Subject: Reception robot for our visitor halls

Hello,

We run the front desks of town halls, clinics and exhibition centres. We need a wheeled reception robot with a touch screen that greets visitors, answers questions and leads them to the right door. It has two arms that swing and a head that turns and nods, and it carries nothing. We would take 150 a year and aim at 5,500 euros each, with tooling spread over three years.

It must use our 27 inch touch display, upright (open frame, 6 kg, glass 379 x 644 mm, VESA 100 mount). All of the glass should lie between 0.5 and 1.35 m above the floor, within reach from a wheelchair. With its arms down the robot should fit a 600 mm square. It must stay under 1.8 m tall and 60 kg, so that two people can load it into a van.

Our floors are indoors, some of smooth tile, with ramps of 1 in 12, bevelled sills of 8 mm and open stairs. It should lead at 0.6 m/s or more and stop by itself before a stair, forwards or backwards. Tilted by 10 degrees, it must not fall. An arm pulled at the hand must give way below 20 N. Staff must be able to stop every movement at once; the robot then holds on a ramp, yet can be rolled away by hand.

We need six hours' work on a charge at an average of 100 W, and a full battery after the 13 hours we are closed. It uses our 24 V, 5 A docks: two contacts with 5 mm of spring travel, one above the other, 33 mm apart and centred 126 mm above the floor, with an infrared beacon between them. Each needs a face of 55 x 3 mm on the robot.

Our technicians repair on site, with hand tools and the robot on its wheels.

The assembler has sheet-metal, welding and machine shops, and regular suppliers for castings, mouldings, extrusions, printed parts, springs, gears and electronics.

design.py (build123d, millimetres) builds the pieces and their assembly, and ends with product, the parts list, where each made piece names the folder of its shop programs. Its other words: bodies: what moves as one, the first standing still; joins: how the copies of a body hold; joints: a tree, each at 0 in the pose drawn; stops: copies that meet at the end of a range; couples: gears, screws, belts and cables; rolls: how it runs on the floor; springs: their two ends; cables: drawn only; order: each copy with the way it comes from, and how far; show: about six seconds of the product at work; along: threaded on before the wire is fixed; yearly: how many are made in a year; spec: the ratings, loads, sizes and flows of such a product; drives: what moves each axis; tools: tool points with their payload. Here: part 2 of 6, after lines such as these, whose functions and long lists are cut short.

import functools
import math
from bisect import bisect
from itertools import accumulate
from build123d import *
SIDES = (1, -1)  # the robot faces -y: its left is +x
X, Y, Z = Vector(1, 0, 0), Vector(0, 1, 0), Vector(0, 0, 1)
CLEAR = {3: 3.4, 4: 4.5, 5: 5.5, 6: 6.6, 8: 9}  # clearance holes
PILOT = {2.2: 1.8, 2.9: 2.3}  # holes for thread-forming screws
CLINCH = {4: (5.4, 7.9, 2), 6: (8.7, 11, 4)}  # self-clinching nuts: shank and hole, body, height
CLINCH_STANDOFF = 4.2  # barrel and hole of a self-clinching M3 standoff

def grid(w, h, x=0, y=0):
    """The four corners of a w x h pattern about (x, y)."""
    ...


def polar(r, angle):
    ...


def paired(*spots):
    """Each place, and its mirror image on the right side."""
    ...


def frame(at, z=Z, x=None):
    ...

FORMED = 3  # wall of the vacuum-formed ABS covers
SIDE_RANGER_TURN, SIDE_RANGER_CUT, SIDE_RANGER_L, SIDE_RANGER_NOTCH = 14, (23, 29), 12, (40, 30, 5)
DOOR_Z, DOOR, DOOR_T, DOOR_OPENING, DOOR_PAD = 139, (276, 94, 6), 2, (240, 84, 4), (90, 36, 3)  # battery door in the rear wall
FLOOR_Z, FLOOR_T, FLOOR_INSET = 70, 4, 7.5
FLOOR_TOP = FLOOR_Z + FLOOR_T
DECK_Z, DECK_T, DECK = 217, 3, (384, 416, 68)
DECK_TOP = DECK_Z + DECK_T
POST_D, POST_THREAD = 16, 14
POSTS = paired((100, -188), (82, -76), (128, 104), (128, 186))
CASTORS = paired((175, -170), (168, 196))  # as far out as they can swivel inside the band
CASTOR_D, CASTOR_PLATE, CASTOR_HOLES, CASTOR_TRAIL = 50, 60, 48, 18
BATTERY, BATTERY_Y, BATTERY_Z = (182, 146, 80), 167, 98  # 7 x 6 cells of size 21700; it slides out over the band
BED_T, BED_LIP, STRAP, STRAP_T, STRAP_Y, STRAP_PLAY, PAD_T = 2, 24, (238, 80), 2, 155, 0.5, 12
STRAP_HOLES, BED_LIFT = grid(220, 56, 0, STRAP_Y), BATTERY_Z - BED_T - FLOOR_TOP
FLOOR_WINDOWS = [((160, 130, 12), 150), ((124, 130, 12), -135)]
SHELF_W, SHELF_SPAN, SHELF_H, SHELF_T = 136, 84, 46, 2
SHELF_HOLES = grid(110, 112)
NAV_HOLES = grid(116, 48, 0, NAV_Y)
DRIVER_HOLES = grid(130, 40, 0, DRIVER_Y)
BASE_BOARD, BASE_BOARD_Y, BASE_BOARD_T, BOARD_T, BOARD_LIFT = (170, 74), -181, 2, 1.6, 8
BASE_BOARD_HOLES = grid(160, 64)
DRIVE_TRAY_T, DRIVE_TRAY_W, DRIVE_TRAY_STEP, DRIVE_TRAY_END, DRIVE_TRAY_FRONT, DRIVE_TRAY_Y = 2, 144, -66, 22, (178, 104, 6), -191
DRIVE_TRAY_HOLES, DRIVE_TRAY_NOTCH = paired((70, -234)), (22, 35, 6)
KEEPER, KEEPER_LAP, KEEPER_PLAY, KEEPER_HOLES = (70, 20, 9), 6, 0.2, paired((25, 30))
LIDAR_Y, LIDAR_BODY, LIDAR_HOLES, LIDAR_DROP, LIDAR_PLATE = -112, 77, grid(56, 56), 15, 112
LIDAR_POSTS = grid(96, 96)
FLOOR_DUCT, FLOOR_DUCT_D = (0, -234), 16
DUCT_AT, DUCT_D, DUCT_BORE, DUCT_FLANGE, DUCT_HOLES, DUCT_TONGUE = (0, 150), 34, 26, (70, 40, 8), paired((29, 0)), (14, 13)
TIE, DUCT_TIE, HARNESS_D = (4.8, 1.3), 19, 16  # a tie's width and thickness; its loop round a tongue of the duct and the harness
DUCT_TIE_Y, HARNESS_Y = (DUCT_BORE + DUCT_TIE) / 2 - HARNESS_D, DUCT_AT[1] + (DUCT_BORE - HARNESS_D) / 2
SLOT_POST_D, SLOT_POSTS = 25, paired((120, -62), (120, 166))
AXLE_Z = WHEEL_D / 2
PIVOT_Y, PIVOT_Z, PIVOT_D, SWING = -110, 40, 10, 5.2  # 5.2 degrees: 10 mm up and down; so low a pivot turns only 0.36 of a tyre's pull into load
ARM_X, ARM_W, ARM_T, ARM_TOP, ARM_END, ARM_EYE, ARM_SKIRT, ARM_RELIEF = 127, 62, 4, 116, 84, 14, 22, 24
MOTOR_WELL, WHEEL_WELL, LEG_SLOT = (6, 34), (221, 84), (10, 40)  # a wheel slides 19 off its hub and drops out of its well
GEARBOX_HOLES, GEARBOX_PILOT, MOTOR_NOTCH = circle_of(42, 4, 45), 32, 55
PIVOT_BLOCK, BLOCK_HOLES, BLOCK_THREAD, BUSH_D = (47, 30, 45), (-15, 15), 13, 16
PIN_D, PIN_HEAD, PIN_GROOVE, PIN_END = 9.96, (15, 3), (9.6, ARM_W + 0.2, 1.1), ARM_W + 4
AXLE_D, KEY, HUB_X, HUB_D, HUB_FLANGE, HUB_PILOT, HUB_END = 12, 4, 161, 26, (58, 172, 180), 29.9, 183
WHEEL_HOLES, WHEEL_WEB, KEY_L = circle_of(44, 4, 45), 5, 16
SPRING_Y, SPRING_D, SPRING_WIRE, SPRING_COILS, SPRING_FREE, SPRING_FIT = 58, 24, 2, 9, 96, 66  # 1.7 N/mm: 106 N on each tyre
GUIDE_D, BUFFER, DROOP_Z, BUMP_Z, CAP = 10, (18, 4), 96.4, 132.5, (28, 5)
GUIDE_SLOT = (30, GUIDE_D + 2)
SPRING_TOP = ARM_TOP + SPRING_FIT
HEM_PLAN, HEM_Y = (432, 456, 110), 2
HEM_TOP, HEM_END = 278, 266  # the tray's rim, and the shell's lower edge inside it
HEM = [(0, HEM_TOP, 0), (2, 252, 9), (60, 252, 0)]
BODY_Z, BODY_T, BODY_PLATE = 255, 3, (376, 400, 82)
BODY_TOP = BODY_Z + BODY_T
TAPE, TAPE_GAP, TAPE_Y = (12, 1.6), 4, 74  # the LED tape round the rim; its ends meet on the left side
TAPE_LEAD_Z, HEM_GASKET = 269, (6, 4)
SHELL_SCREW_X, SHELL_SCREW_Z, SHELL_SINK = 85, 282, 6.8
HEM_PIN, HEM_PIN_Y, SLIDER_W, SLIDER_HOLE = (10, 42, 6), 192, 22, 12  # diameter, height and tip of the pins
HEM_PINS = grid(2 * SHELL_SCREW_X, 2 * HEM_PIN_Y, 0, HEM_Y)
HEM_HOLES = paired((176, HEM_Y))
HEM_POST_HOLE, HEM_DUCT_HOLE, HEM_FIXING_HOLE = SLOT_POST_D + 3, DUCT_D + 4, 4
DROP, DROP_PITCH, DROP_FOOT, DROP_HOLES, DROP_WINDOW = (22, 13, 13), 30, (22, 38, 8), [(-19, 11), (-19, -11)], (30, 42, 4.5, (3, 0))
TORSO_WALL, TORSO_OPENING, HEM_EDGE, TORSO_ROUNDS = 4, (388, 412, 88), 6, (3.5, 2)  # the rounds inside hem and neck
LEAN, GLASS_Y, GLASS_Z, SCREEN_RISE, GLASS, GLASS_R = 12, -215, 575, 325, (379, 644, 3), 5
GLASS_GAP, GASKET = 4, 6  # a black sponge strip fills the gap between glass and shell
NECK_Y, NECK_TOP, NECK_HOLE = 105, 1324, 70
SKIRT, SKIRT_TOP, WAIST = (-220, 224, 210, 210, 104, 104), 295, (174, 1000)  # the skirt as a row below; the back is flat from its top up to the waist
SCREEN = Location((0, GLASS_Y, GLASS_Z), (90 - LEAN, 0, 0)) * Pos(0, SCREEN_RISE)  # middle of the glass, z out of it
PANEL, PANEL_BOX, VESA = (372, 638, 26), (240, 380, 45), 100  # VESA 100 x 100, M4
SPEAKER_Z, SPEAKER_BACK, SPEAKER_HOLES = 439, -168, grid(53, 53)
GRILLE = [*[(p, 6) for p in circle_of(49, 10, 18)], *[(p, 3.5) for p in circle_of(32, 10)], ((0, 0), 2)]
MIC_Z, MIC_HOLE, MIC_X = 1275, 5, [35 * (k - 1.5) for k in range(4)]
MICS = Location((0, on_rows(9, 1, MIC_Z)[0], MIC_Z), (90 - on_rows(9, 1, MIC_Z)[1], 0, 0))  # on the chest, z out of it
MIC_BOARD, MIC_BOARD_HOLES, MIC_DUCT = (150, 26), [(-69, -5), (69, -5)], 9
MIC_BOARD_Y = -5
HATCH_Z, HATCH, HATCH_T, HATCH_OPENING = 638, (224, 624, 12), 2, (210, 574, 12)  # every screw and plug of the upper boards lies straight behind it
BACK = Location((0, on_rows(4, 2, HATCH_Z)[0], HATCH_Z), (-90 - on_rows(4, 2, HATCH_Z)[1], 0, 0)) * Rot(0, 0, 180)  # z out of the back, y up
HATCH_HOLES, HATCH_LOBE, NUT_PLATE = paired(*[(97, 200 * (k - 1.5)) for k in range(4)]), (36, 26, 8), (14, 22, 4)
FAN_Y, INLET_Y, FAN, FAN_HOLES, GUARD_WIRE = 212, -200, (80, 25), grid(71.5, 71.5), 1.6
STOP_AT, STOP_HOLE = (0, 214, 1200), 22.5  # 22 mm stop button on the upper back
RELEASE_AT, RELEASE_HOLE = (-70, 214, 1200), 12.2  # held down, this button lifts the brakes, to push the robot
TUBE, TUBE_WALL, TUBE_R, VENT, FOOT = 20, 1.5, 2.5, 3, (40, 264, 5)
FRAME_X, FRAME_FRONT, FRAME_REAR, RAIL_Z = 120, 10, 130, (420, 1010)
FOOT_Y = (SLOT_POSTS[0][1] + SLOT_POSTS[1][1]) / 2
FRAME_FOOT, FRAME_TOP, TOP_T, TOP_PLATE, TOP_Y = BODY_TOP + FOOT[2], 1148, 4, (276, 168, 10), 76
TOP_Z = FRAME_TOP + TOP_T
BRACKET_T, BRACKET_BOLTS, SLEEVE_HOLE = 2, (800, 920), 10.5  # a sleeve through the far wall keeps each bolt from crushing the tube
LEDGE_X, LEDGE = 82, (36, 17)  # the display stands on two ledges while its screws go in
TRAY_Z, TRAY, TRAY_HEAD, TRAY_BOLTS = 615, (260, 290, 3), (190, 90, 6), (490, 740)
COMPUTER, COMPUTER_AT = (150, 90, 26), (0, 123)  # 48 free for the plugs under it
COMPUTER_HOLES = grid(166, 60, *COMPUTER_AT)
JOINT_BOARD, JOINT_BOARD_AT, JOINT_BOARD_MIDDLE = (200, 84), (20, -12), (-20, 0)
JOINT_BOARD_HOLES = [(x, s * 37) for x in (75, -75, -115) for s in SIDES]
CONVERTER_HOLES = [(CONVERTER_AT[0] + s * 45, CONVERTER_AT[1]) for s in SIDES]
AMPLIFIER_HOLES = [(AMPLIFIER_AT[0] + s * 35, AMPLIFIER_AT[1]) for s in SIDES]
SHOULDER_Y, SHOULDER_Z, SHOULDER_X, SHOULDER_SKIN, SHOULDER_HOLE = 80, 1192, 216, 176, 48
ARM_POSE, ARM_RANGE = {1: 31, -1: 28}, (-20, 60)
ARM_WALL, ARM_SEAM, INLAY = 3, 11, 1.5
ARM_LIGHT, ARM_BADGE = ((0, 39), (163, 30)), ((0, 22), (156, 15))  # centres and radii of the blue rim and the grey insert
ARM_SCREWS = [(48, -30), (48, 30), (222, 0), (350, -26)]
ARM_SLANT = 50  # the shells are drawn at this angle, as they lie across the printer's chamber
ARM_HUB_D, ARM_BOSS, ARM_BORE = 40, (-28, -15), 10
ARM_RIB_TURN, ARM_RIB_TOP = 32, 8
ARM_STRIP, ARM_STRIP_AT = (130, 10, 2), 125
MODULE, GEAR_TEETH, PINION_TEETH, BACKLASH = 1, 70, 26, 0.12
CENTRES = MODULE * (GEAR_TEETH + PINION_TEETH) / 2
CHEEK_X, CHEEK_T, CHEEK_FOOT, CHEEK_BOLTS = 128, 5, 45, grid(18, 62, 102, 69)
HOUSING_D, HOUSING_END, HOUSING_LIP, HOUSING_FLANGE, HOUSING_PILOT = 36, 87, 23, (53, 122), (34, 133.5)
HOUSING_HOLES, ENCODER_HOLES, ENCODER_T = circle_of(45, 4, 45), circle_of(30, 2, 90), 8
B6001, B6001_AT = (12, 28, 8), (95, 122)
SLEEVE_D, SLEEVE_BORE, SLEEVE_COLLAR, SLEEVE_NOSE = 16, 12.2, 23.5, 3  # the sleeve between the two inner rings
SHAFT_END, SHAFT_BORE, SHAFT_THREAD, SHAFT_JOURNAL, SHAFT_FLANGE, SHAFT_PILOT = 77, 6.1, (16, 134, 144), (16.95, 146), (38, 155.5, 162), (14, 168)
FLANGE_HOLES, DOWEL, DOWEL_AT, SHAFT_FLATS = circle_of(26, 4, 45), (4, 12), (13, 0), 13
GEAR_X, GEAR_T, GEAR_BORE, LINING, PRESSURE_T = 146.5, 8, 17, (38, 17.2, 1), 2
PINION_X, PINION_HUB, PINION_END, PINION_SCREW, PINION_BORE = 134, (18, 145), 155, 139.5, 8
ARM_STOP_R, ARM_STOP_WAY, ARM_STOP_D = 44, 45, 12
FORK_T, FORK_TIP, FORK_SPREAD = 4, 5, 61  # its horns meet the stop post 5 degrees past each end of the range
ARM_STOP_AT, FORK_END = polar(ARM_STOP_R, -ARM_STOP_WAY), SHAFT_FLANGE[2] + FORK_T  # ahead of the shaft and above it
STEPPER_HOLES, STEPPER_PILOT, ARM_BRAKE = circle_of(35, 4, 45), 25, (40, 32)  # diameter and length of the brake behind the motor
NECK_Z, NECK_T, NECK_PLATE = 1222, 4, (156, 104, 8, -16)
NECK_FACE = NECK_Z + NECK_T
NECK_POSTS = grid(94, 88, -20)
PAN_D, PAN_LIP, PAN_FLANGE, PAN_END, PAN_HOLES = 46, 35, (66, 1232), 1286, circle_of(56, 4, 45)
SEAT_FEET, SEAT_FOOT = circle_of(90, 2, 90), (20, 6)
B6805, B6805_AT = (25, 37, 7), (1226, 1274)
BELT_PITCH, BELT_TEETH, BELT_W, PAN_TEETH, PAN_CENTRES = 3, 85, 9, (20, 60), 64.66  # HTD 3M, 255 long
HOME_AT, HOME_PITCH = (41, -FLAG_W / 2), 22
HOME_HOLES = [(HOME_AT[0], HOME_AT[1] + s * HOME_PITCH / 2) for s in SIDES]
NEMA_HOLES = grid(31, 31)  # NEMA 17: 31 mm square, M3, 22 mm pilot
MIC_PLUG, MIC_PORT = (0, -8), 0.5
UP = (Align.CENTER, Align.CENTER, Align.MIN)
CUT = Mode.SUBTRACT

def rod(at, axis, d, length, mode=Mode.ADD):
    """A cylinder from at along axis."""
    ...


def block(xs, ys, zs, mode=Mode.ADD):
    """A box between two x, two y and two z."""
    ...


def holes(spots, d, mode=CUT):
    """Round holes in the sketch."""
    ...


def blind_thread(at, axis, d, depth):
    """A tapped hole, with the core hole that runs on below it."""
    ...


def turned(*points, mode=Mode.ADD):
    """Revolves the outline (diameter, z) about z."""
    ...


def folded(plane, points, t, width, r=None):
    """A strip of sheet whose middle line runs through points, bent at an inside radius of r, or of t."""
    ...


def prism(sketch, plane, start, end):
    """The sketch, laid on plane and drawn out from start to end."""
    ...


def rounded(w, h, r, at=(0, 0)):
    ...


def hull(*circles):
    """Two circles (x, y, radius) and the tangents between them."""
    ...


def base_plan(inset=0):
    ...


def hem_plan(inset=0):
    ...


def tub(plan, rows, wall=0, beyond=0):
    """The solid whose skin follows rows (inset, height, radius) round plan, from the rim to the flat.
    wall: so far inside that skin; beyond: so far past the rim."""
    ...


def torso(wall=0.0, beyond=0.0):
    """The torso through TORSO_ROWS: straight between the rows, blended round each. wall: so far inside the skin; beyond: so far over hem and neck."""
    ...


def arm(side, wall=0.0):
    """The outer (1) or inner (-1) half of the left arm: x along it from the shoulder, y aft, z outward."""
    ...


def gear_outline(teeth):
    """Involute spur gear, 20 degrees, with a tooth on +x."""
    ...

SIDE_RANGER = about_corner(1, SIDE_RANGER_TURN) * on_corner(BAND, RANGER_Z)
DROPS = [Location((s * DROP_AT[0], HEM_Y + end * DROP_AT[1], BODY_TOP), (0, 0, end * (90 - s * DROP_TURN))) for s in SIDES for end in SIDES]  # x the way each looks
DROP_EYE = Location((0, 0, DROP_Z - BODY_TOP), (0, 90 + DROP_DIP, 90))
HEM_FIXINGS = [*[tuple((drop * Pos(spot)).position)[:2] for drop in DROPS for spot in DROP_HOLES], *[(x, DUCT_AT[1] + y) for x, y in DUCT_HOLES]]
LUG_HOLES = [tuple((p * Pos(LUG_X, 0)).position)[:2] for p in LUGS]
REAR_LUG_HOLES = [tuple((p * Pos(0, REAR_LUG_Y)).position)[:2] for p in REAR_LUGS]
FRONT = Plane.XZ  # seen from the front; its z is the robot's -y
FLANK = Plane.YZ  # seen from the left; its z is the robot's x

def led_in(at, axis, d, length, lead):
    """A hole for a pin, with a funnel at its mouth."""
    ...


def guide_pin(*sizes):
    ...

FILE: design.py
# ---------------------------------------------------------------- Chassis

def make_floor_plate():
    (motor_x, motor_y), (wheel_x, wheel_y), (slot_w, slot_l) = MOTOR_WELL, WHEEL_WELL, LEG_SLOT
    inner, outer = (ARM_X + s * (ARM_W - ARM_T) / 2 for s in (-1, 1))
    near, far, front = outer - slot_w / 2, outer + slot_w / 2, PIVOT_Y - slot_l / 2
    with BuildPart() as plate:
        with BuildSketch():
            add(base_plan(FLOOR_INSET))
            with BuildSketch(mode=Mode.PRIVATE) as well:  # motor, swing arm and wheel dip through here
                Polygon((motor_x, -motor_y), (near, -motor_y), (near, front), (far, front), (far, -wheel_y), (wheel_x, -wheel_y), (wheel_x, wheel_y), (near, wheel_y),
                        (near, motor_y), (motor_x, motor_y), align=None)
                fillet(well.vertices(), 4)
                add(rounded(*LEG_SLOT, 4, (inner, PIVOT_Y)))
                mirror(about=Plane.YZ)
            add(well.sketch, mode=CUT)
            with Locations(Location(tuple(SIDE_RANGER.position)[:2], SIDE_RANGER_TURN)):  # room for the side ranger and its lead
                RectangleRounded(*SIDE_RANGER_NOTCH, mode=CUT)
            holes([(x + u, y + v) for x, y in CASTORS for u, v in grid(CASTOR_HOLES, CASTOR_HOLES)], CLINCH[6][0])
            add([rounded(*size, (0, y)) for size, y in FLOOR_WINDOWS], mode=CUT)
            holes([*POSTS, *paired((ARM_X, SPRING_Y), *[(ARM_X + u, PIVOT_Y) for u in BLOCK_HOLES])], CLEAR[6])
            holes([*STRAP_HOLES, *SHELF_HOLES, *DRIVE_TRAY_HOLES], 4)
            holes(LUG_HOLES, CLEAR[4])
            holes(REAR_LUG_HOLES, CLEAR[4] + 0.5)
            holes([FLOOR_DUCT], FLOOR_DUCT_D)  # the front ranger's lead
        extrude(amount=FLOOR_T)
    return plate.part


def make_deck_plate():
    with BuildPart() as plate:
        with BuildSketch():
            RectangleRounded(*DECK)
            with Locations((0, LIDAR_Y)):
                RectangleRounded(LIDAR_BODY + 3, LIDAR_BODY + 3, 6, mode=CUT)
                holes(LIDAR_POSTS, CLEAR[4])
            holes(POSTS, CLEAR[6] + 0.4)
            holes(SLOT_POSTS, CLEAR[8])
            holes([DUCT_AT], DUCT_D)
        extrude(amount=DECK_T)
    return plate.part


POST_L = DECK_Z - FLOOR_TOP
POST_OUTLINE = [(POST_D - 1, 0), (POST_D, 0.5), (POST_D, POST_L - 0.5), (POST_D - 1, POST_L)]
SLOT_POST_L = BODY_Z - DECK_TOP
SLOT_POST_OUTLINE = [(SLOT_POST_D - 1, 0), (SLOT_POST_D, 0.5), (SLOT_POST_D, SLOT_POST_L - 0.5), (SLOT_POST_D - 1, SLOT_POST_L)]


def make_chassis_post():
    with BuildPart() as post:
        turned((0, 0), *POST_OUTLINE, (0, POST_L))
        blind_thread((0, 0, 0), Z, 6, POST_THREAD + 1)
        blind_thread((0, 0, POST_L), -Z, 6, POST_THREAD + 1)
    return post.part


def make_slot_post():
    with BuildPart() as post:
        turned((8, 0), *SLOT_POST_OUTLINE, (8, SLOT_POST_L))  # M8 right through
    return post.part


def make_battery_tray():  # a bed on four standoffs; the battery slides in under the strap, up to the lip
    w, deep, _ = BATTERY
    lip = BATTERY_Y - (deep + BED_T) / 2
    with BuildPart() as tray:
        folded(Plane.YZ, [(lip, BED_LIP), (lip, BED_T / 2), (BATTERY_Y + deep / 2, BED_T / 2)], BED_T, w)
        with BuildSketch():
            add(rounded(*STRAP, 4, (0, STRAP_Y)))
            holes(STRAP_HOLES, CLEAR[4])
        extrude(amount=BED_T)
    return tray.part


def make_battery_strap():
    t = STRAP_T
    leg, top = (BATTERY[0] + t) / 2 + STRAP_PLAY, BATTERY[2] + t / 2 + STRAP_PLAY
    with BuildPart() as strap:
        folded(Plane.XZ, [(-STRAP[0] / 2, t / 2), (-leg, t / 2), (-leg, top), (leg, top), (leg, t / 2), (STRAP[0] / 2, t / 2)], t, STRAP[1])
        for x, y in STRAP_HOLES:
            rod((x, y - STRAP_Y, 0), Z, CLEAR[4] + 0.5, t, CUT)
    return strap.part


def make_battery_pad():  # drawn at its free thickness; the door squeezes it by 2
    with BuildPart() as pad:
        with BuildSketch():
            RectangleRounded(*DOOR_PAD)
        extrude(amount=PAD_T)
    return pad.part


def make_inner_frame():  # ties the halves of the floor plate over the motors, and carries the rear of the drive tray
    leg, top, t = SHELF_SPAN / 2, SHELF_H - SHELF_T / 2, SHELF_T
    with BuildPart() as shelf:
        folded(Plane.YZ, [(-leg - 22, t / 2), (-leg, t / 2), (-leg, top), (leg, top), (leg, t / 2), (leg + 22, t / 2)], t, SHELF_W)
        for x, y in SHELF_HOLES:
            rod((x, y, 0), Z, CLEAR[4] + 0.5, t, CUT)
        for x, y in KEEPER_HOLES:
            rod((x, y, SHELF_H), -Z, CLEAR[3], t, CUT)
    return shelf.part


def make_drive_tray():  # carries base controller, wheel driver and navigation computer; with two screws out it comes away forward
    t = DRIVE_TRAY_T
    with BuildPart() as tray:
        folded(Plane.YZ, [(DRIVE_TRAY_Y, t / 2), (DRIVE_TRAY_STEP, t / 2), (DRIVE_TRAY_STEP, SHELF_H + t / 2), (DRIVE_TRAY_END, SHELF_H + t / 2)], t, DRIVE_TRAY_W)
        add(prism(rounded(*DRIVE_TRAY_FRONT, (0, DRIVE_TRAY_Y)), Plane.XY, 0, t))
        with BuildSketch():
            add(rounded(*DRIVE_TRAY_NOTCH, FLOOR_DUCT))
            holes(DRIVE_TRAY_HOLES, CLEAR[4] + 0.5, Mode.ADD)
            holes([(x, BASE_BOARD_Y + y) for x, y in BASE_BOARD_HOLES], CLINCH_STANDOFF, Mode.ADD)
            holes([*DRIVER_HOLES, *NAV_HOLES], 4, Mode.ADD)
        extrude(amount=SHELF_H + t, mode=CUT)
    return tray.part


def make_tray_keeper():  # on the inner frame; the drive tray's rear edge slides under its lip
    (w, deep, high), front, gap = KEEPER, DRIVE_TRAY_END - KEEPER_LAP, DRIVE_TRAY_T + KEEPER_PLAY
    with BuildPart() as keeper:
        with BuildSketch(FLANK):
            Polygon((DRIVE_TRAY_END + 1, 0), (front + deep, 0), (front + deep, high), (front, high), (front, gap + 2), (front + 2, gap), (DRIVE_TRAY_END + 1, gap), align=None)
        extrude(amount=w / 2, both=True)
        for x, y in KEEPER_HOLES:
            rod((x, y, 0), Z, PILOT[2.9], high, CUT)
    return keeper.part


def make_lidar_plate():
    with BuildPart() as plate:
        with BuildSketch():
            RectangleRounded(LIDAR_PLATE, LIDAR_PLATE, 8)
            holes(LIDAR_POSTS, CLEAR[4])
            holes(LIDAR_HOLES, CLEAR[3])
        extrude(amount=DECK_T)
    return plate.part


def circuit_board(size, fixings, at=(0, 0), t=BOARD_T):
    with BuildPart() as board:
        with BuildSketch():
            add(rounded(*size, 3, at))
            holes(fixings, 3.2)
        extrude(amount=t)
    return board.part


def make_base_controller():
    return circuit_board(BASE_BOARD, BASE_BOARD_HOLES, t=BASE_BOARD_T)


# ---------------------------------------------------------------- Sprung wheel drives

def make_swing_arm_left():
    """A channel that swings about its origin; the gearbox bolts inside its outer flange."""
    half, t, top = (ARM_W - ARM_T) / 2, ARM_T, ARM_TOP - PIVOT_Z
    axle, length, skirt = (-PIVOT_Y, AXLE_Z - PIVOT_Z), ARM_END - PIVOT_Y + ARM_EYE, top - ARM_SKIRT
    with BuildPart() as swing:
        folded(Plane.XZ.offset(ARM_EYE - length / 2), [(-half, skirt), (-half, top - t / 2), (half, top - t / 2), (half, skirt)], t, length)
        block((ARM_W / 2 - 2 * t, ARM_W), (-ARM_EYE, ARM_RELIEF), (0, top), CUT)  # the outer bend starts behind the inner ear, which so passes the end of the punch
        with BuildSketch(FLANK.offset(half - t / 2)):
            add(hull((0, 0, ARM_EYE), (*axle, 32)))
            Polygon(polar(ARM_EYE, 150), axle, (axle[0] + 32, axle[1]), (axle[0] + 32, skirt), (ARM_RELIEF, skirt), align=None)
        extrude(amount=t)
        with BuildSketch(FLANK.offset(half - t / 2)):
            with Locations(axle):
                Circle(GEARBOX_PILOT / 2 + 0.15)
                holes(GEARBOX_HOLES, CLEAR[5], Mode.ADD)
        extrude(amount=t, mode=CUT)
        rod((-ARM_W / 2, *axle), X, MOTOR_NOTCH, t, CUT)
        with BuildSketch(FLANK.offset(-half - t / 2)):
            Circle(ARM_EYE)
            Rectangle(2 * ARM_EYE, skirt, align=(Align.CENTER, Align.MIN))
        extrude(amount=t)
        rod((-ARM_W / 2, 0, 0), X, PIVOT_D, ARM_W, CUT)
        with BuildSketch(Plane.XY.offset(top)):
            with Locations((0, SPRING_Y + 1 - PIVOT_Y)):
                SlotOverall(*GUIDE_SLOT, rotation=90)
        extrude(amount=-t, mode=CUT)
    return swing.part


def make_swing_arm_right():
    return mirror(make_swing_arm_left(), Plane.YZ)


def make_pivot_block():  # hangs under the floor plate
    length, w, h = PIVOT_BLOCK
    foot = FLOOR_Z - PIVOT_Z
    with BuildPart() as pivot:
        block((-length / 2, length / 2), (-w / 2, w / 2), (foot - h, foot))
        rod((-length / 2, 0, 0), X, BUSH_D, length, CUT)  # H7, for two sintered bushes
        for x in BLOCK_HOLES:
            blind_thread((x, 0, foot), -Z, 6, BLOCK_THREAD)
    return pivot.part


PIN_OUTLINE = [(PIN_HEAD[0] - 1, -PIN_HEAD[1]), (PIN_HEAD[0], 0.5 - PIN_HEAD[1]), (PIN_HEAD[0], 0), (PIN_D, 0), (PIN_D, PIN_END - 0.8), (PIN_D - 1.6, PIN_END)]


def ring_groove(d, z, width, skin):
    """A circlip groove with its floor at diameter d, in the skin of that diameter."""
    turned((d, z), (skin, z), (skin, z + width), (d, z + width), mode=CUT)


def make_pivot_pin():
    with BuildPart() as pin:
        turned((0, -PIN_HEAD[1]), *PIN_OUTLINE, (0, PIN_END))
        ring_groove(*PIN_GROOVE, PIN_D + 1)  # DIN 471 10 x 1
    return pin.part


HUB_OUTLINE = [(HUB_D - 1, HUB_X), (HUB_D, HUB_X + 0.5), (HUB_D, HUB_FLANGE[1]), (HUB_FLANGE[0] - 1, HUB_FLANGE[1]), (HUB_FLANGE[0], HUB_FLANGE[1] + 0.5),
               (HUB_FLANGE[0], HUB_FLANGE[2]), (HUB_PILOT, HUB_FLANGE[2]), (HUB_PILOT, HUB_END - 0.8), (HUB_PILOT - 1.6, HUB_END)]
KEYWAY_TO = AXLE_D / 2 + 1.8  # DIN 6885, 4 x 4


def make_wheel_hub():
    with BuildPart() as hub:
        turned((AXLE_D, HUB_X + 0.5), (AXLE_D + 1, HUB_X), *HUB_OUTLINE, (AXLE_D, HUB_END))
        block((0, KEYWAY_TO), (-KEY / 2, KEY / 2), (HUB_X, HUB_END), CUT)
        for x, y in WHEEL_HOLES:
            rod((x, y, HUB_FLANGE[1]), Z, 5, HUB_FLANGE[2] - HUB_FLANGE[1], CUT)
    return hub.part


GUIDE_OUTLINE = [(BUFFER[0] - 1, FLOOR_TOP), (BUFFER[0], FLOOR_TOP + 0.5), (BUFFER[0], DROOP_Z - BUFFER[1]), (GUIDE_D - 0.05, DROOP_Z - BUFFER[1]),
                 (GUIDE_D - 0.05, SPRING_TOP - 0.6), (GUIDE_D - 1.25, SPRING_TOP)]
CAP_OUTLINE = [(16, BUMP_Z + BUFFER[1]), (17, BUMP_Z + BUFFER[1] + 0.5), (17, SPRING_TOP), (CAP[0], SPRING_TOP), (CAP[0], SPRING_TOP + CAP[1] - 0.5), (CAP[0] - 1, SPRING_TOP + CAP[1])]
CAP_BORE = 10.2


def make_spring_post():
    with BuildPart() as post:
        turned((0, FLOOR_TOP), *GUIDE_OUTLINE, (0, SPRING_TOP))
        blind_thread((0, 0, FLOOR_TOP), Z, 6, POST_THREAD)
        blind_thread((0, 0, SPRING_TOP), -Z, 6, POST_THREAD)
    return post.part


def make_spring_cap():  # its sleeve guides the spring and backs the upper buffer
    with BuildPart() as cap:
        turned((CAP_BORE, SPRING_TOP), (CAP_BORE, CAP_OUTLINE[0][1]), *CAP_OUTLINE, (CLEAR[6], SPRING_TOP + CAP[1]), (CLEAR[6], SPRING_TOP))
    return cap.part


@functools.cache
def ring(outside, bore, height):
    with BuildPart() as sleeve:
        turned((bore, 0), (outside, 0), (outside, height), (bore, height))
    return sleeve.part


def make_buffer():
    return ring(BUFFER[0], GUIDE_D - 0.4, BUFFER[1])


def make_wheel_spring():  # drawn as the tube that its coils fill
    return ring(SPRING_D, SPRING_D - 2 * SPRING_WIRE, SPRING_FIT)


# ---------------------------------------------------------------- Hem, torso and frame

def make_hem_tray():
    with BuildPart() as tray:
        add(tub(hem_plan, HEM))
        add(tub(hem_plan, HEM, FORMED, 1), mode=CUT)
        with BuildSketch(Plane.XY.offset(HEM[-1][1])):
            with Locations((0, -HEM_Y)):
                holes(SLOT_POSTS, HEM_POST_HOLE, Mode.ADD)
                holes([DUCT_AT], HEM_DUCT_HOLE, Mode.ADD)
                holes([*HEM_PINS, *HEM_HOLES], CLEAR[5], Mode.ADD)
                holes(HEM_FIXINGS, HEM_FIXING_HOLE, Mode.ADD)
                add([Pos(0, 0, -BODY_TOP) * drop * rounded(*DROP_WINDOW) for drop in DROPS])
        extrude(amount=FORMED, mode=CUT)
        rod((HEM_PLAN[0] / 2, TAPE_Y - HEM_Y, TAPE_LEAD_Z), -X, TAPE_GAP, 2 * FORMED, CUT)
    return tray.part


def make_body_plate():
    with BuildPart() as plate:
        with BuildSketch():
            add(rounded(*BODY_PLATE, (0, HEM_Y)))
            add(rounded(170, 240, 30, (0, -30)), mode=CUT)
            add([Pos(0, 0, -BODY_TOP) * drop * Pos(out, 0) * rounded(*DROP_WINDOW) for drop in DROPS for out in (0, DROP_WINDOW[0] / 2)], mode=CUT)
            holes(SLOT_POSTS, CLEAR[8])
            holes(HEM_PINS, CLEAR[4])
            holes(HEM_FIXINGS, CLEAR[3])
            holes(HEM_HOLES, CLINCH[4][0])
            holes([DUCT_AT], DUCT_D)
        extrude(amount=BODY_T)
    return plate.part


def make_drop_bracket():  # stands on the body plate, and holds a drop sensor in the tray's floor
    length, w, high = DROP_FOOT
    with BuildPart() as bracket:
        add(prism(rounded(w, 18, 3, (0, 4.5)), Plane(DROP_EYE), -9, 0))
        block((-w, w), (-w, w), (high, w), CUT)
        add(prism(rounded(length, w, 3, (-length / 2 - 3, 0)), Plane.XY, 0, high))
        for x, y in DROP_HOLES:
            rod((x, y, 0), Z, PILOT[2.9], high, CUT)
        with Locations(*[DROP_EYE * Pos(s * DROP_PITCH / 2, 0) for s in SIDES]):
            Cylinder(PILOT[2.9] / 2, 20, mode=CUT)
    return bracket.part


DUCT_ENDS = (DECK_Z - 1, BODY_TOP + DUCT_FLANGE[2])
DUCT_TIE_Z = [end - s * (DUCT_TONGUE[1] - TIE[0]) for end, s in zip(DUCT_ENDS, SIDES)]


def make_cable_duct():  # guards the harness across the lidar's slot; a tie grips it on the tongue at each end
    (low, high), (w, long), d = DUCT_ENDS, DUCT_TONGUE, DUCT_D - 0.8
    with BuildPart() as duct:
        rod((0, 0, low - long), Z, d, high - low + 2 * long)
        block((-w / 2, w / 2), (0, d), (low - long, high + long), Mode.INTERSECT)
        turned((0, low), (d - 2, low), (d, low + 1), (d, high), (0, high))
        add(prism(rounded(*DUCT_FLANGE[:2], 16), Plane.XY, BODY_TOP, high))
        rod((0, 0, low - long), Z, DUCT_BORE, high - low + 2 * long, CUT)
        for z in DUCT_TIE_Z:
            add(Pos(0, DUCT_TIE_Y, z - TIE[0] / 2 - 0.3) * ring(d, DUCT_TIE, TIE[0] + 0.6), mode=CUT)
        for x, y in DUCT_HOLES:
            rod((x, y, BODY_TOP), Z, PILOT[2.9], DUCT_FLANGE[2], CUT)
    return duct.part


def make_hem_pin():
    return guide_pin(*HEM_PIN)


def make_hem_slider():
    """Screwed inside the skirt, it slides on a hem pin; its origin lies on the pin's axis, and the skirt toward +y"""
    wall, low, high = SKIRT[1] - HEM_Y - HEM_PIN_Y - TORSO_WALL, HEM_END + TORSO_WALL + 1, SHELL_SCREW_Z + 7
    with BuildPart() as slider:
        block((-SLIDER_W / 2, SLIDER_W / 2), (0, wall), (low, high))
        chamfer(slider.edges().filter_by(Axis.X).group_by(Axis.Y)[-1], 2)
        rod((0, 0, low), Z, SLIDER_W, high - low)
        led_in((0, 0, low), Z, SLIDER_HOLE, high - low, 3)
        rod((0, wall, SHELL_SCREW_Z), -Y, 4, wall, CUT)
    return slider.part


SCREEN_WINDOW = (GLASS[0] + 2 * GLASS_GAP, GLASS[1] + 2 * GLASS_GAP, GLASS_R + GLASS_GAP)
SHELL_SCREWS = [frame((s * SHELL_SCREW_X, SKIRT[end > 0], SHELL_SCREW_Z), Y * end) for s in SIDES for end in SIDES]


def hatch_opening():  # a lobe carries each screw of the long sides
    with BuildSketch() as opening:
        RectangleRounded(*HATCH_OPENING)
        with Locations(*[(math.copysign(HATCH_OPENING[0] / 2, x), y) for x, y in HATCH_HOLES if abs(y) < HATCH_OPENING[1] / 2]):
            RectangleRounded(*HATCH_LOBE, mode=CUT)
        fillet([v for v in opening.vertices() if abs(v.X) > HATCH_OPENING[0] / 2 - 1 and abs(v.Y) < HATCH_OPENING[1] / 4], 4)
    return opening.sketch


@functools.cache
def torso_blank():
    """The shell as it leaves the mould."""
    with BuildPart() as blank:
        add(torso())
        fillet(blank.faces().sort_by(Axis.Z)[0].edges(), HEM_EDGE)
    return blank.part


def make_torso_shell():
    with BuildPart() as room:
        add(torso(TORSO_WALL, -TORSO_WALL))
        for end, r in zip((0, -1), TORSO_ROUNDS):
            fillet(room.faces().sort_by(Axis.Z)[end].edges(), r)
    with BuildPart() as shell:
        add(torso_blank())
        add(room.part, mode=CUT)
        with BuildPart(mode=Mode.PRIVATE) as cuts:
            add(prism(rounded(*SCREEN_WINDOW), Plane(SCREEN), -8, 2))
            add(prism(hatch_opening(), Plane(BACK), -8, 2))
            add(prism(rounded(*TORSO_OPENING, (0, HEM_Y)), Plane.XY, HEM_END - 2, HEM_END + 8))
            rod((0, NECK_Y, NECK_TOP - 6), Z, NECK_HOLE, 8)
            rod(Vector(STOP_AT) + Y * 2, -Y, STOP_HOLE, 10)
            rod(Vector(RELEASE_AT) + Y * 2, -Y, RELEASE_HOLE, 10)
            for s in SIDES:
                rod((s * (SHOULDER_SKIN - 16), SHOULDER_Y, SHOULDER_Z), X * s, SHOULDER_HOLE, 40)
            for (x, z), d in GRILLE:
                rod((x, SPEAKER_BACK, SPEAKER_Z + z), -Y, d, 40)
            with Locations(*SHELL_SCREWS):
                Cylinder(CLEAR[3] / 2, 3 * TORSO_WALL)
                Cone(0, SHELL_SINK, SHELL_SINK)
            with Locations(*[MICS * Pos(x, 0, -2) for x in MIC_X]):
                Cylinder(MIC_HOLE / 2, 10)
            with Locations(*[BACK * Pos(x, y, -2) for x, y in HATCH_HOLES]):
                Cylinder(CLEAR[5] / 2, 10)
        add(cuts.part, mode=CUT)
    return shell.part


def make_speaker_baffle():
    with BuildPart() as baffle:
        add(prism(rounded(70, 70, 8, (0, SPEAKER_Z)), FRONT, -SPEAKER_BACK, 220))
        add(torso(TORSO_WALL, -TORSO_WALL), mode=Mode.INTERSECT)
        rod((0, SPEAKER_BACK, SPEAKER_Z), -Y, 60, 50, CUT)
        for x, z in SPEAKER_HOLES:
            rod((x, SPEAKER_BACK, SPEAKER_Z + z), -Y, PILOT[2.9], 10, CUT)
    return baffle.part


def make_microphone_holder():  # four sound ducts between the chest and the board
    with BuildPart() as holder:
        with BuildSketch():
            add(rounded(MIC_BOARD[0], 18, 3, (0, -4)))
            holes([(x, 0) for x in MIC_X], 3)
        extrude(amount=-MIC_DUCT)
        for x, y in MIC_BOARD_HOLES:
            rod((x, y, -MIC_DUCT), Z, PILOT[2.9], MIC_DUCT, CUT)
    return holder.part


def make_microphone_board():
    with BuildPart() as board:
        add(circuit_board(MIC_BOARD, MIC_BOARD_HOLES, (0, MIC_BOARD_Y)))
        for x in MIC_X:
            rod((x, 0, 0), Z, MIC_PORT, BOARD_T, CUT)
    return board.part


def make_rear_hatch():
    with BuildPart() as hatch:
        with BuildSketch():
            RectangleRounded(*HATCH)
            holes(HATCH_HOLES, CLEAR[5])
            with Locations((0, FAN_Y)):
                holes(FAN_HOLES, CLEAR[4])
                for k in range(-4, 5):  # outlet
                    with Locations((0, 8 * k)):
                        SlotOverall(2 * round(math.sqrt(37 ** 2 - (8 * k) ** 2)), 5, mode=CUT)
            with Locations((0, INLET_Y)):
                with GridLocations(0, 9, 1, 7):
                    SlotOverall(120, 5, mode=CUT)
        extrude(amount=HATCH_T)
    return hatch.part


def make_nut_plate():  # bonded inside the back, takes a hatch screw
    with BuildPart() as plate:
        with BuildSketch():
            RectangleRounded(*NUT_PLATE[:2], 3)
            Circle(2, mode=CUT)
        extrude(amount=NUT_PLATE[2])
    return plate.part


def square_tube(length, vent=False):
    with BuildPart() as tube:
        with BuildSketch():
            RectangleRounded(TUBE, TUBE, TUBE_R)
            RectangleRounded(TUBE - 2 * TUBE_WALL, TUBE - 2 * TUBE_WALL, TUBE_R - TUBE_WALL, mode=CUT)
        extrude(amount=length)
        if vent:
            rod((0, TUBE / 2, length / 2), -Y, VENT, TUBE_WALL, CUT)
    return tube.part


UPRIGHT_L, CROSS_L, SIDE_L = FRAME_TOP - FRAME_FOOT, 2 * FRAME_X - TUBE, FRAME_REAR - FRAME_FRONT - TUBE


def front_upright(side):
    with BuildPart() as upright:
        add(square_tube(UPRIGHT_L))
        for out, heights in ((X * side, BRACKET_BOLTS), (-Y, TRAY_BOLTS)):
            for z in heights:
                rod((0, 0, z - FRAME_FOOT), -out, CLEAR[5], TUBE, CUT)
                rod((0, 0, z - FRAME_FOOT), out, SLEEVE_HOLE, TUBE, CUT)
    return upright.part


def make_front_upright_left():
    return front_upright(1)


def make_front_upright_right():
    return front_upright(-1)


def make_rear_upright():
    return square_tube(UPRIGHT_L, vent=True)


def make_cross_rail():
    return square_tube(CROSS_L, vent=True)


def make_side_rail():
    return square_tube(SIDE_L, vent=True)


def make_frame_foot():
    with BuildPart() as foot:
        with BuildSketch():
            RectangleRounded(*FOOT[:2], 6)
            holes([(0, y - FOOT_Y) for _, y in SLOT_POSTS[:2]], CLEAR[8] + 1)
        extrude(amount=FOOT[2])
    return foot.part


def make_shoulder_plate():
    with BuildPart() as plate:
        with BuildSketch():
            add(rounded(*TOP_PLATE, (0, TOP_Y)))
            add(rounded(150, 44, 12, (0, 28)), mode=CUT)  # motor leads
            add(rounded(96, 48, 20, (-12, NECK_Y)), mode=CUT)  # head leads, pulley set screws
            holes([*paired(*CHEEK_BOLTS), *[(x, NECK_Y + y) for x, y in NECK_POSTS]], CLEAR[5])
        extrude(amount=TOP_T)
    return plate.part


def make_display_bracket_left():
    """An angle between the display's back and an upright, in the screen's coordinates"""
    t, web, back = BRACKET_T, FRAME_X - TUBE / 2 - BRACKET_T / 2, -PANEL_BOX[2] - BRACKET_T / 2
    bolts = [(SCREEN.inverse() * Pos(0, FRAME_FRONT, z)).position for z in BRACKET_BOLTS]
    with BuildPart() as bracket:
        folded(Plane.XZ, [(VESA / 2 - 14, back), (web, back), (web, back - 20)], t, 170)
        ledge = -(PANEL_BOX[1] + t) / 2
        folded(FLANK.offset(LEDGE_X), [(0, back), (ledge, back), (ledge, LEDGE[1] - PANEL_BOX[2])], t, LEDGE[0])
        with BuildSketch(FLANK.offset(web - t / 2)) as cheek:
            Polygon((-85, back - 20), (bolts[0].Y - 16, bolts[0].Z - 10), (bolts[1].Y + 16, bolts[1].Z - 17), (85, back - 20), align=None)
            fillet(cheek.vertices().sort_by(Axis.Y)[:2], 8)
            with Locations(*[(p.Y, p.Z) for p in bolts]):  # slots set the glass flush
                SlotOverall(11, CLEAR[5] + 1, rotation=90 + LEAN, mode=CUT)
        extrude(amount=t)
        with BuildSketch(Plane.XY.offset(back)):
            with Locations((VESA / 2, VESA / 2), (VESA / 2, -VESA / 2)):
                SlotOverall(8, CLEAR[4] + 0.5)
        extrude(amount=t, both=True, mode=CUT)
    return bracket.part


def make_display_bracket_right():
    return mirror(make_display_bracket_left(), Plane.YZ)


def make_board_tray():
    with BuildPart() as tray:
        with BuildSketch():
            RectangleRounded(*TRAY[:2], 6)
            add(rounded(*TRAY_HEAD, COMPUTER_AT))
            holes(paired(*[(FRAME_X, z - TRAY_Z) for z in TRAY_BOLTS]), CLEAR[6])
            holes([*COMPUTER_HOLES, *CONVERTER_HOLES, *AMPLIFIER_HOLES], CLINCH[4][0])
            holes([(JOINT_BOARD_AT[0] + x, JOINT_BOARD_AT[1] + y) for x, y in JOINT_BOARD_HOLES], 3)
        extrude(amount=-TRAY[2])
    return tray.part


def make_joint_controller():
    return circuit_board(JOINT_BOARD, JOINT_BOARD_HOLES, JOINT_BOARD_MIDDLE)


# ---------------------------------------------------------------- Shoulder drives: z along the shaft, x forward

def make_shoulder_bracket_left():
    """Its origin lies on the shoulder axis."""
    t, foot = CHEEK_T, TOP_Z - SHOULDER_Z + CHEEK_T / 2
    upright = Plane((CHEEK_X, 0, 0), -Y, X)
    with BuildPart() as bracket:
        folded(Plane.XZ.offset(17), [(CHEEK_X - CHEEK_FOOT, foot), (CHEEK_X + t / 2, foot), (CHEEK_X + t / 2, 0)], t, 116)
        with BuildSketch(upright):
            add([rounded(116, 52, 12, (17, -2)), hull((ARM_STOP_AT[0], 0, 26), (*ARM_STOP_AT, 11))])
        extrude(amount=t)
        with BuildSketch(upright):
            Circle(HOUSING_PILOT[0] / 2 + 0.1)
            holes(HOUSING_HOLES, CLEAR[4], Mode.ADD)
            holes([ARM_STOP_AT], CLEAR[6], Mode.ADD)
            with Locations((CENTRES, 0)):
                Circle(STEPPER_PILOT / 2 + 0.1)
                holes(STEPPER_HOLES, CLEAR[4], Mode.ADD)
        extrude(amount=t, mode=CUT)
        for x, y in CHEEK_BOLTS:
            rod((x, y - SHOULDER_Y, foot - t / 2), Z, 5, t, CUT)
    return bracket.part


def make_shoulder_bracket_right():
    return mirror(make_shoulder_bracket_left(), Plane.YZ)

HOUSING_OUTLINE = [(HOUSING_D - 1, HOUSING_END), (HOUSING_D, HOUSING_END + 0.5), (HOUSING_D, HOUSING_FLANGE[1]), (HOUSING_FLANGE[0] - 1, HOUSING_FLANGE[1]),
                   (HOUSING_FLANGE[0], HOUSING_FLANGE[1] + 0.5), (HOUSING_FLANGE[0], CHEEK_X), (HOUSING_PILOT[0], CHEEK_X),
                   (HOUSING_PILOT[0], HOUSING_PILOT[1] - 0.5), (HOUSING_PILOT[0] - 1, HOUSING_PILOT[1])]
HOUSING_BORE = [(B6001[1] + 1, HOUSING_PILOT[1]), (B6001[1], HOUSING_PILOT[1] - 0.5), (B6001[1], B6001_AT[0]), (HOUSING_LIP, B6001_AT[0]), (HOUSING_LIP, HOUSING_END)]
HOUSING_GROOVE = (29.4, B6001_AT[1] + B6001[2], 1.3)  # DIN 472 28 x 1.2
ENCODER_THREAD = 5


def make_shoulder_housing():
    with BuildPart() as housing:
        turned(*HOUSING_OUTLINE, *HOUSING_BORE)
        ring_groove(*HOUSING_GROOVE, B6001[1] - 1)
        for x, y in HOUSING_HOLES:
            rod((x, y, HOUSING_FLANGE[1]), Z, 4, CHEEK_X - HOUSING_FLANGE[1], CUT)
        for x, y in ENCODER_HOLES:
            blind_thread((x, y, HOUSING_END), Z, 3, ENCODER_THREAD)
    return housing.part


def spacer_outline(bearing, seats):
    """Outside and bore of the sleeve between two outer rings."""
    d, length = bearing[1] - 0.1, seats[1] - seats[0] - bearing[2]
    return [(d - 0.6, 0), (d, 0.3), (d, length - 0.3), (d - 0.6, length)], bearing[1] - 3.5


def bearing_spacer(bearing, seats):
    outline, bore = spacer_outline(bearing, seats)
    with BuildPart() as sleeve:
        turned((bore, 0), *outline, (bore, outline[-1][1]))
    return sleeve.part


def make_shoulder_spacer():
    return bearing_spacer(B6001, B6001_AT)


SLEEVE_L = B6001_AT[1] - B6001_AT[0] - B6001[2]
SLEEVE_END = [(SLEEVE_D - 0.6, 0), (SLEEVE_D, 0.3), (SLEEVE_D, SLEEVE_NOSE), (SLEEVE_COLLAR - 1, SLEEVE_NOSE), (SLEEVE_COLLAR, SLEEVE_NOSE + 0.5)]
SLEEVE_OUTLINE = [*SLEEVE_END, *[(d, SLEEVE_L - z) for d, z in SLEEVE_END[::-1]]]
SLEEVE_INSIDE = [(SLEEVE_BORE + 1, SLEEVE_L), (SLEEVE_BORE, SLEEVE_L - 0.5), (SLEEVE_BORE, 0.5), (SLEEVE_BORE + 1, 0)]


def make_shaft_sleeve():
    """Leads the press's force from inner ring to inner ring, past the balls. Its collar centres it in the spacer until the shaft is in"""
    with BuildPart() as sleeve:
        turned(*SLEEVE_OUTLINE, *SLEEVE_INSIDE)
    return sleeve.part


SHAFT_SHOULDER = B6001_AT[1] + B6001[2]
SHAFT_OUTLINE = [(B6001[0] - 1.2, SHAFT_END), (B6001[0], SHAFT_END + 0.6), (B6001[0], SHAFT_SHOULDER), (14.5, SHAFT_SHOULDER), (14.5, SHAFT_THREAD[1] - 0.75),
                 (SHAFT_THREAD[0], SHAFT_THREAD[1]), (SHAFT_THREAD[0], SHAFT_JOURNAL[1]), (SHAFT_JOURNAL[0], SHAFT_JOURNAL[1] + 0.5), (SHAFT_JOURNAL[0], SHAFT_FLANGE[1]),
                 (SHAFT_FLANGE[0], SHAFT_FLANGE[1]), (SHAFT_FLANGE[0], SHAFT_FLANGE[2] - 0.5), (SHAFT_FLANGE[0] - 1, SHAFT_FLANGE[2]), (SHAFT_PILOT[0], SHAFT_FLANGE[2]),
                 (SHAFT_PILOT[0], SHAFT_PILOT[1] - 0.5), (SHAFT_PILOT[0] - 1, SHAFT_PILOT[1])]
SHAFT_GROOVE = (11.5, B6001_AT[0] - 1.1, 1.1)  # DIN 471 12 x 1


def make_shoulder_shaft():  # hollow, for the leads of the arm's light
    with BuildPart() as shaft:
        turned((SHAFT_BORE, SHAFT_END), *SHAFT_OUTLINE, (SHAFT_BORE, SHAFT_PILOT[1]))
        ring_groove(*SHAFT_GROOVE, B6001[0] + 1)
        for s in SIDES:  # two flats drive the pressure plate
            block((-10, 10), (s * SHAFT_FLATS / 2, s * 10), (SHAFT_SHOULDER, SHAFT_JOURNAL[1]), CUT)
        for x, y in FLANGE_HOLES:
            rod((x, y, SHAFT_FLANGE[1]), Z, 4, SHAFT_FLANGE[2] - SHAFT_FLANGE[1], CUT)
        rod((*DOWEL_AT, SHAFT_FLANGE[1]), Z, DOWEL[0], SHAFT_FLANGE[2] - SHAFT_FLANGE[1], CUT)
    return shaft.part


def make_pressure_plate():  # keyed to the shaft, so that a slipping gear turns neither spring nor nut
    with BuildPart() as plate:
        with BuildSketch():
            Circle(LINING[0] / 2)
            with BuildSketch(mode=CUT):
                Circle(SHAFT_THREAD[0] / 2 + 0.2)
                Rectangle(LINING[0], SHAFT_FLATS + 0.3, mode=Mode.INTERSECT)
        extrude(amount=PRESSURE_T)
    return plate.part


def make_stop_fork():
    """Clamped between shaft and arm hub, so that a pushed arm can't wind up its leads; x toward the hand. The right one is turned over."""
    hub, gap = (0, 0, SHAFT_FLANGE[0] / 2), sum(ARM_RANGE) / 2 - 90 - ARM_STOP_WAY
    with BuildPart() as fork:
        with BuildSketch():
            add([hull(hub, (*polar(ARM_STOP_R, gap + s * FORK_SPREAD), FORK_TIP)) for s in SIDES])
            Circle(SHAFT_PILOT[0] / 2 + 0.15, mode=CUT)
            holes(FLANGE_HOLES, CLEAR[4])
            holes([DOWEL_AT], DOWEL[0] + 0.3)
        extrude(amount=FORK_T / 2, both=True)
    return fork.part


STOP_POST_L = FORK_END - CHEEK_X - CHEEK_T
STOP_POST_OUTLINE = [(ARM_STOP_D - 0.6, 0), (ARM_STOP_D, 0.3), (ARM_STOP_D, STOP_POST_L - 0.3), (ARM_STOP_D - 0.6, STOP_POST_L)]


def make_stop_post():
    with BuildPart() as post:
        turned((0, 0), *STOP_POST_OUTLINE, (0, STOP_POST_L))
        blind_thread((0, 0, 0), Z, 6, POST_THREAD)
    return post.part


def make_shoulder_gear():  # slips between two friction washers at 2 x 690 N x 0.25 x 14.4 = 5 N m, so a pushed arm gives way
    with BuildPart() as gear:
        extrude(gear_outline(GEAR_TEETH), GEAR_T, dir=Z)
        turned((0, 0), (GEAR_BORE + 1, 0), (GEAR_BORE, 0.5), (GEAR_BORE, GEAR_T), (0, GEAR_T), mode=CUT)
    return gear.part


def make_shoulder_pinion():
    with BuildPart() as pinion:
        extrude(Pos(0, 0, PINION_HUB[1]) * gear_outline(PINION_TEETH), PINION_END - PINION_HUB[1], dir=Z)
        rod((0, 0, PINION_X), Z, PINION_HUB[0], PINION_HUB[1] - PINION_X)
        turned((0, PINION_X), (PINION_BORE + 1, PINION_X), (PINION_BORE, PINION_X + 0.5), (PINION_BORE, PINION_END), (0, PINION_END), mode=CUT)
        rod((0, 0, PINION_SCREW), X, 4, PINION_HUB[0], CUT)
    return pinion.part


# ---------------------------------------------------------------- Arms

def arm_patch(ends, grow=0):
    """An oval column through the outside of the arm."""
    return prism(hull(*[(x, 0, r + grow) for x, r in ends]), Plane.XY, ARM_SEAM + 5, 60)


def slanted(half):
    with BuildPart() as shell:
        with Locations(Location((0, 0), ARM_SLANT)):
            add(half)
    return shell.part


ARM_SEAT, SPIGOT = FORK_END - SHOULDER_X, SHAFT_PILOT[1] - FORK_END
ARM_HUB_OUTLINE = [(ARM_HUB_D - 1, ARM_SEAT), (ARM_HUB_D, ARM_SEAT + 0.5), (ARM_HUB_D, ARM_BOSS[0]), (SHAFT_PILOT[0], ARM_BOSS[0]),
                   (SHAFT_PILOT[0], ARM_BOSS[0] + SPIGOT - 0.5), (SHAFT_PILOT[0] - 1, ARM_BOSS[0] + SPIGOT)]
ARM_HUB_RECESS = [(SHAFT_PILOT[0] + 0.1, ARM_SEAT), (SHAFT_PILOT[0] + 0.1, ARM_SEAT + SPIGOT + 0.5), (ARM_BORE, ARM_SEAT + SPIGOT + 0.5)]


def make_arm_hub():  # reaches through the torso's wall, from the shaft's flange to the arm
    with BuildPart() as hub:
        turned(*ARM_HUB_RECESS[::-1], *ARM_HUB_OUTLINE, (ARM_BORE, ARM_BOSS[0] + SPIGOT))
        for x, y in (*FLANGE_HOLES, DOWEL_AT):
            rod((x, y, ARM_SEAT), Z, CLEAR[4], ARM_BOSS[0] - ARM_SEAT, CUT)
    return hub.part


@functools.cache
def make_arm_inner_left():
    with BuildPart() as half:
        add(arm(-1))
        with BuildPart(mode=Mode.PRIVATE) as room:
            add(arm(-1, ARM_WALL))
            for x, y in ARM_SCREWS:
                rod((x, y, -40), Z, 13, 60, CUT)
            with Locations((ARM_STRIP_AT, 0, -40)):
                Box(ARM_STRIP[0], ARM_STRIP[1] + 2, 40, align=UP, mode=CUT)  # bed of the light strip
            rod((0, 0, -40), Z, ARM_HUB_D, 40 + ARM_RIB_TOP, CUT)
            with Locations(*[Location((0, 0, -40), (0, 0, s * ARM_RIB_TURN)) for s in SIDES]):  # ribs tie the hub to the side walls
                Box(240, ARM_WALL, 40 + ARM_RIB_TOP, align=UP, mode=CUT)
        add(room.part, mode=CUT)
        rod((0, 0, ARM_BOSS[0]), Z, ARM_HUB_D, ARM_BOSS[1] - ARM_BOSS[0])
        with BuildPart(mode=Mode.PRIVATE) as cuts:
            rod((0, 0, ARM_BOSS[0]), Z, SHAFT_PILOT[0] + 0.3, SPIGOT + 0.5)
            rod((0, 0, ARM_BOSS[1]), Z, ARM_HUB_D - 4, ARM_RIB_TOP - ARM_BOSS[1])
            for (x, y), d in (((0, 0), ARM_BORE), *[(spot, CLEAR[4]) for spot in FLANGE_HOLES]):
                rod((x, y, ARM_BOSS[0]), Z, d, 20)
            for d, start, end in ((6.5, -40, ARM_SEAM - 5), (3.4, 0, 20), (8.7, ARM_SEAM - 2, 20)):
                with BuildSketch(Plane.XY.offset(start)):
                    holes(ARM_SCREWS[:2], d, Mode.ADD)
                    with Locations(*ARM_SCREWS[2:]):  # the far screws have slots
                        SlotOverall(d + 2, d)
                extrude(amount=end - start)
        add(cuts.part, mode=CUT)
    return slanted(half.part)


@functools.cache
def make_arm_outer_left():
    with BuildPart() as half:
        add(arm(1))
        with BuildPart(mode=Mode.PRIVATE) as room:
            add(arm(1, ARM_WALL))
            for x, y in ARM_SCREWS:
                rod((x, y, 0), Z, 8, 60, CUT)
        add(room.part, mode=CUT)
        add(arm_patch(ARM_LIGHT, 0.3).cut(arm(1, INLAY)), mode=CUT)
        for x, y in ARM_SCREWS:
            rod((x, y, ARM_SEAM - 2), Z, 8, 3)
        with BuildPart(mode=Mode.PRIVATE) as cuts:
            rod((0, 0, ARM_SEAM + 5), Z, 36, 50)  # way to the hub screws
            for x, y in ARM_SCREWS:
                rod((x, y, ARM_SEAM - 2), Z, PILOT[2.9], 12)
            with BuildSketch(Plane.XY.offset(ARM_SEAM + 5)):  # light passes to the rim
                for s in SIDES:
                    with Locations(Location((112, s * 25), -3 * s)):
                        SlotOverall(100, 7)
                    with Locations((8, s * 30)):
                        SlotOverall(36, 7)
            extrude(amount=50)
        add(cuts.part, mode=CUT)
    return slanted(half.part)


def inlay(column, skin, under):
    """What lies between two skins, inside column."""
    with BuildPart() as patch:
        add(column)
        add(skin, mode=Mode.INTERSECT)
        add(under, mode=CUT)
    return patch.part


@functools.cache
def make_shoulder_light_left():
    return inlay(arm_patch(ARM_LIGHT).cut(arm_patch(ARM_BADGE, 0.3)), arm(1), arm(1, INLAY))


@functools.cache
def make_shoulder_insert_left():
    return inlay(arm_patch(ARM_BADGE), arm(1), arm(1, INLAY))


def make_arm_inner_right():
    return mirror(make_arm_inner_left(), Plane.XZ)


def make_arm_outer_right():
    return mirror(make_arm_outer_left(), Plane.XZ)


def make_shoulder_light_right():
    return mirror(make_shoulder_light_left(), Plane.XZ)


def make_shoulder_insert_right():
    return mirror(make_shoulder_insert_left(), Plane.XZ)


# ---------------------------------------------------------------- Neck, about the pan axis

def make_neck_plate():
    with BuildPart() as plate:
        with BuildSketch():
            add(rounded(*NECK_PLATE[:3], (NECK_PLATE[3], 0)))
            Circle(PAN_D / 2 + 0.15, mode=CUT)
            holes([*PAN_HOLES, *SEAT_FEET], 4)
            holes(NECK_POSTS, CLEAR[5])
            holes([HOME_AT], 7)
            holes(HOME_HOLES, 3)
            with Locations((-PAN_CENTRES, 0)):  # the motor slides to tighten the belt
                SlotOverall(27, 23, mode=CUT)
                with Locations(*NEMA_HOLES):
                    SlotOverall(7.4, CLEAR[3], mode=CUT)
        extrude(amount=NECK_T)
    return plate.part


PAN_OUTLINE = [(PAN_D - 1, NECK_Z), (PAN_D, NECK_Z + 0.5), (PAN_D, NECK_FACE), (PAN_FLANGE[0] - 1, NECK_FACE), (PAN_FLANGE[0], NECK_FACE + 0.5), (PAN_FLANGE[0], PAN_FLANGE[1]),
               (PAN_D, PAN_FLANGE[1]), (PAN_D, PAN_END - 1), (PAN_D - 2, PAN_END)]
PAN_BORE = [(B6805[1] + 1, PAN_END), (B6805[1], PAN_END - 0.5), (B6805[1], B6805_AT[0]), (PAN_LIP, B6805_AT[0]), (PAN_LIP, NECK_Z)]
PAN_GROOVE = (39, B6805_AT[1] + B6805[2], 1.6)  # DIN 472 37 x 1.5


def make_pan_housing():
    with BuildPart() as housing:
        turned(*PAN_OUTLINE, *PAN_BORE)
        ring_groove(*PAN_GROOVE, B6805[1] - 1)
        for x, y in PAN_HOLES:
            rod((x, y, NECK_FACE), Z, CLEAR[4], PAN_FLANGE[1] - NECK_FACE, CUT)
    return housing.part


def make_pan_spacer():
    return bearing_spacer(B6805, B6805_AT)
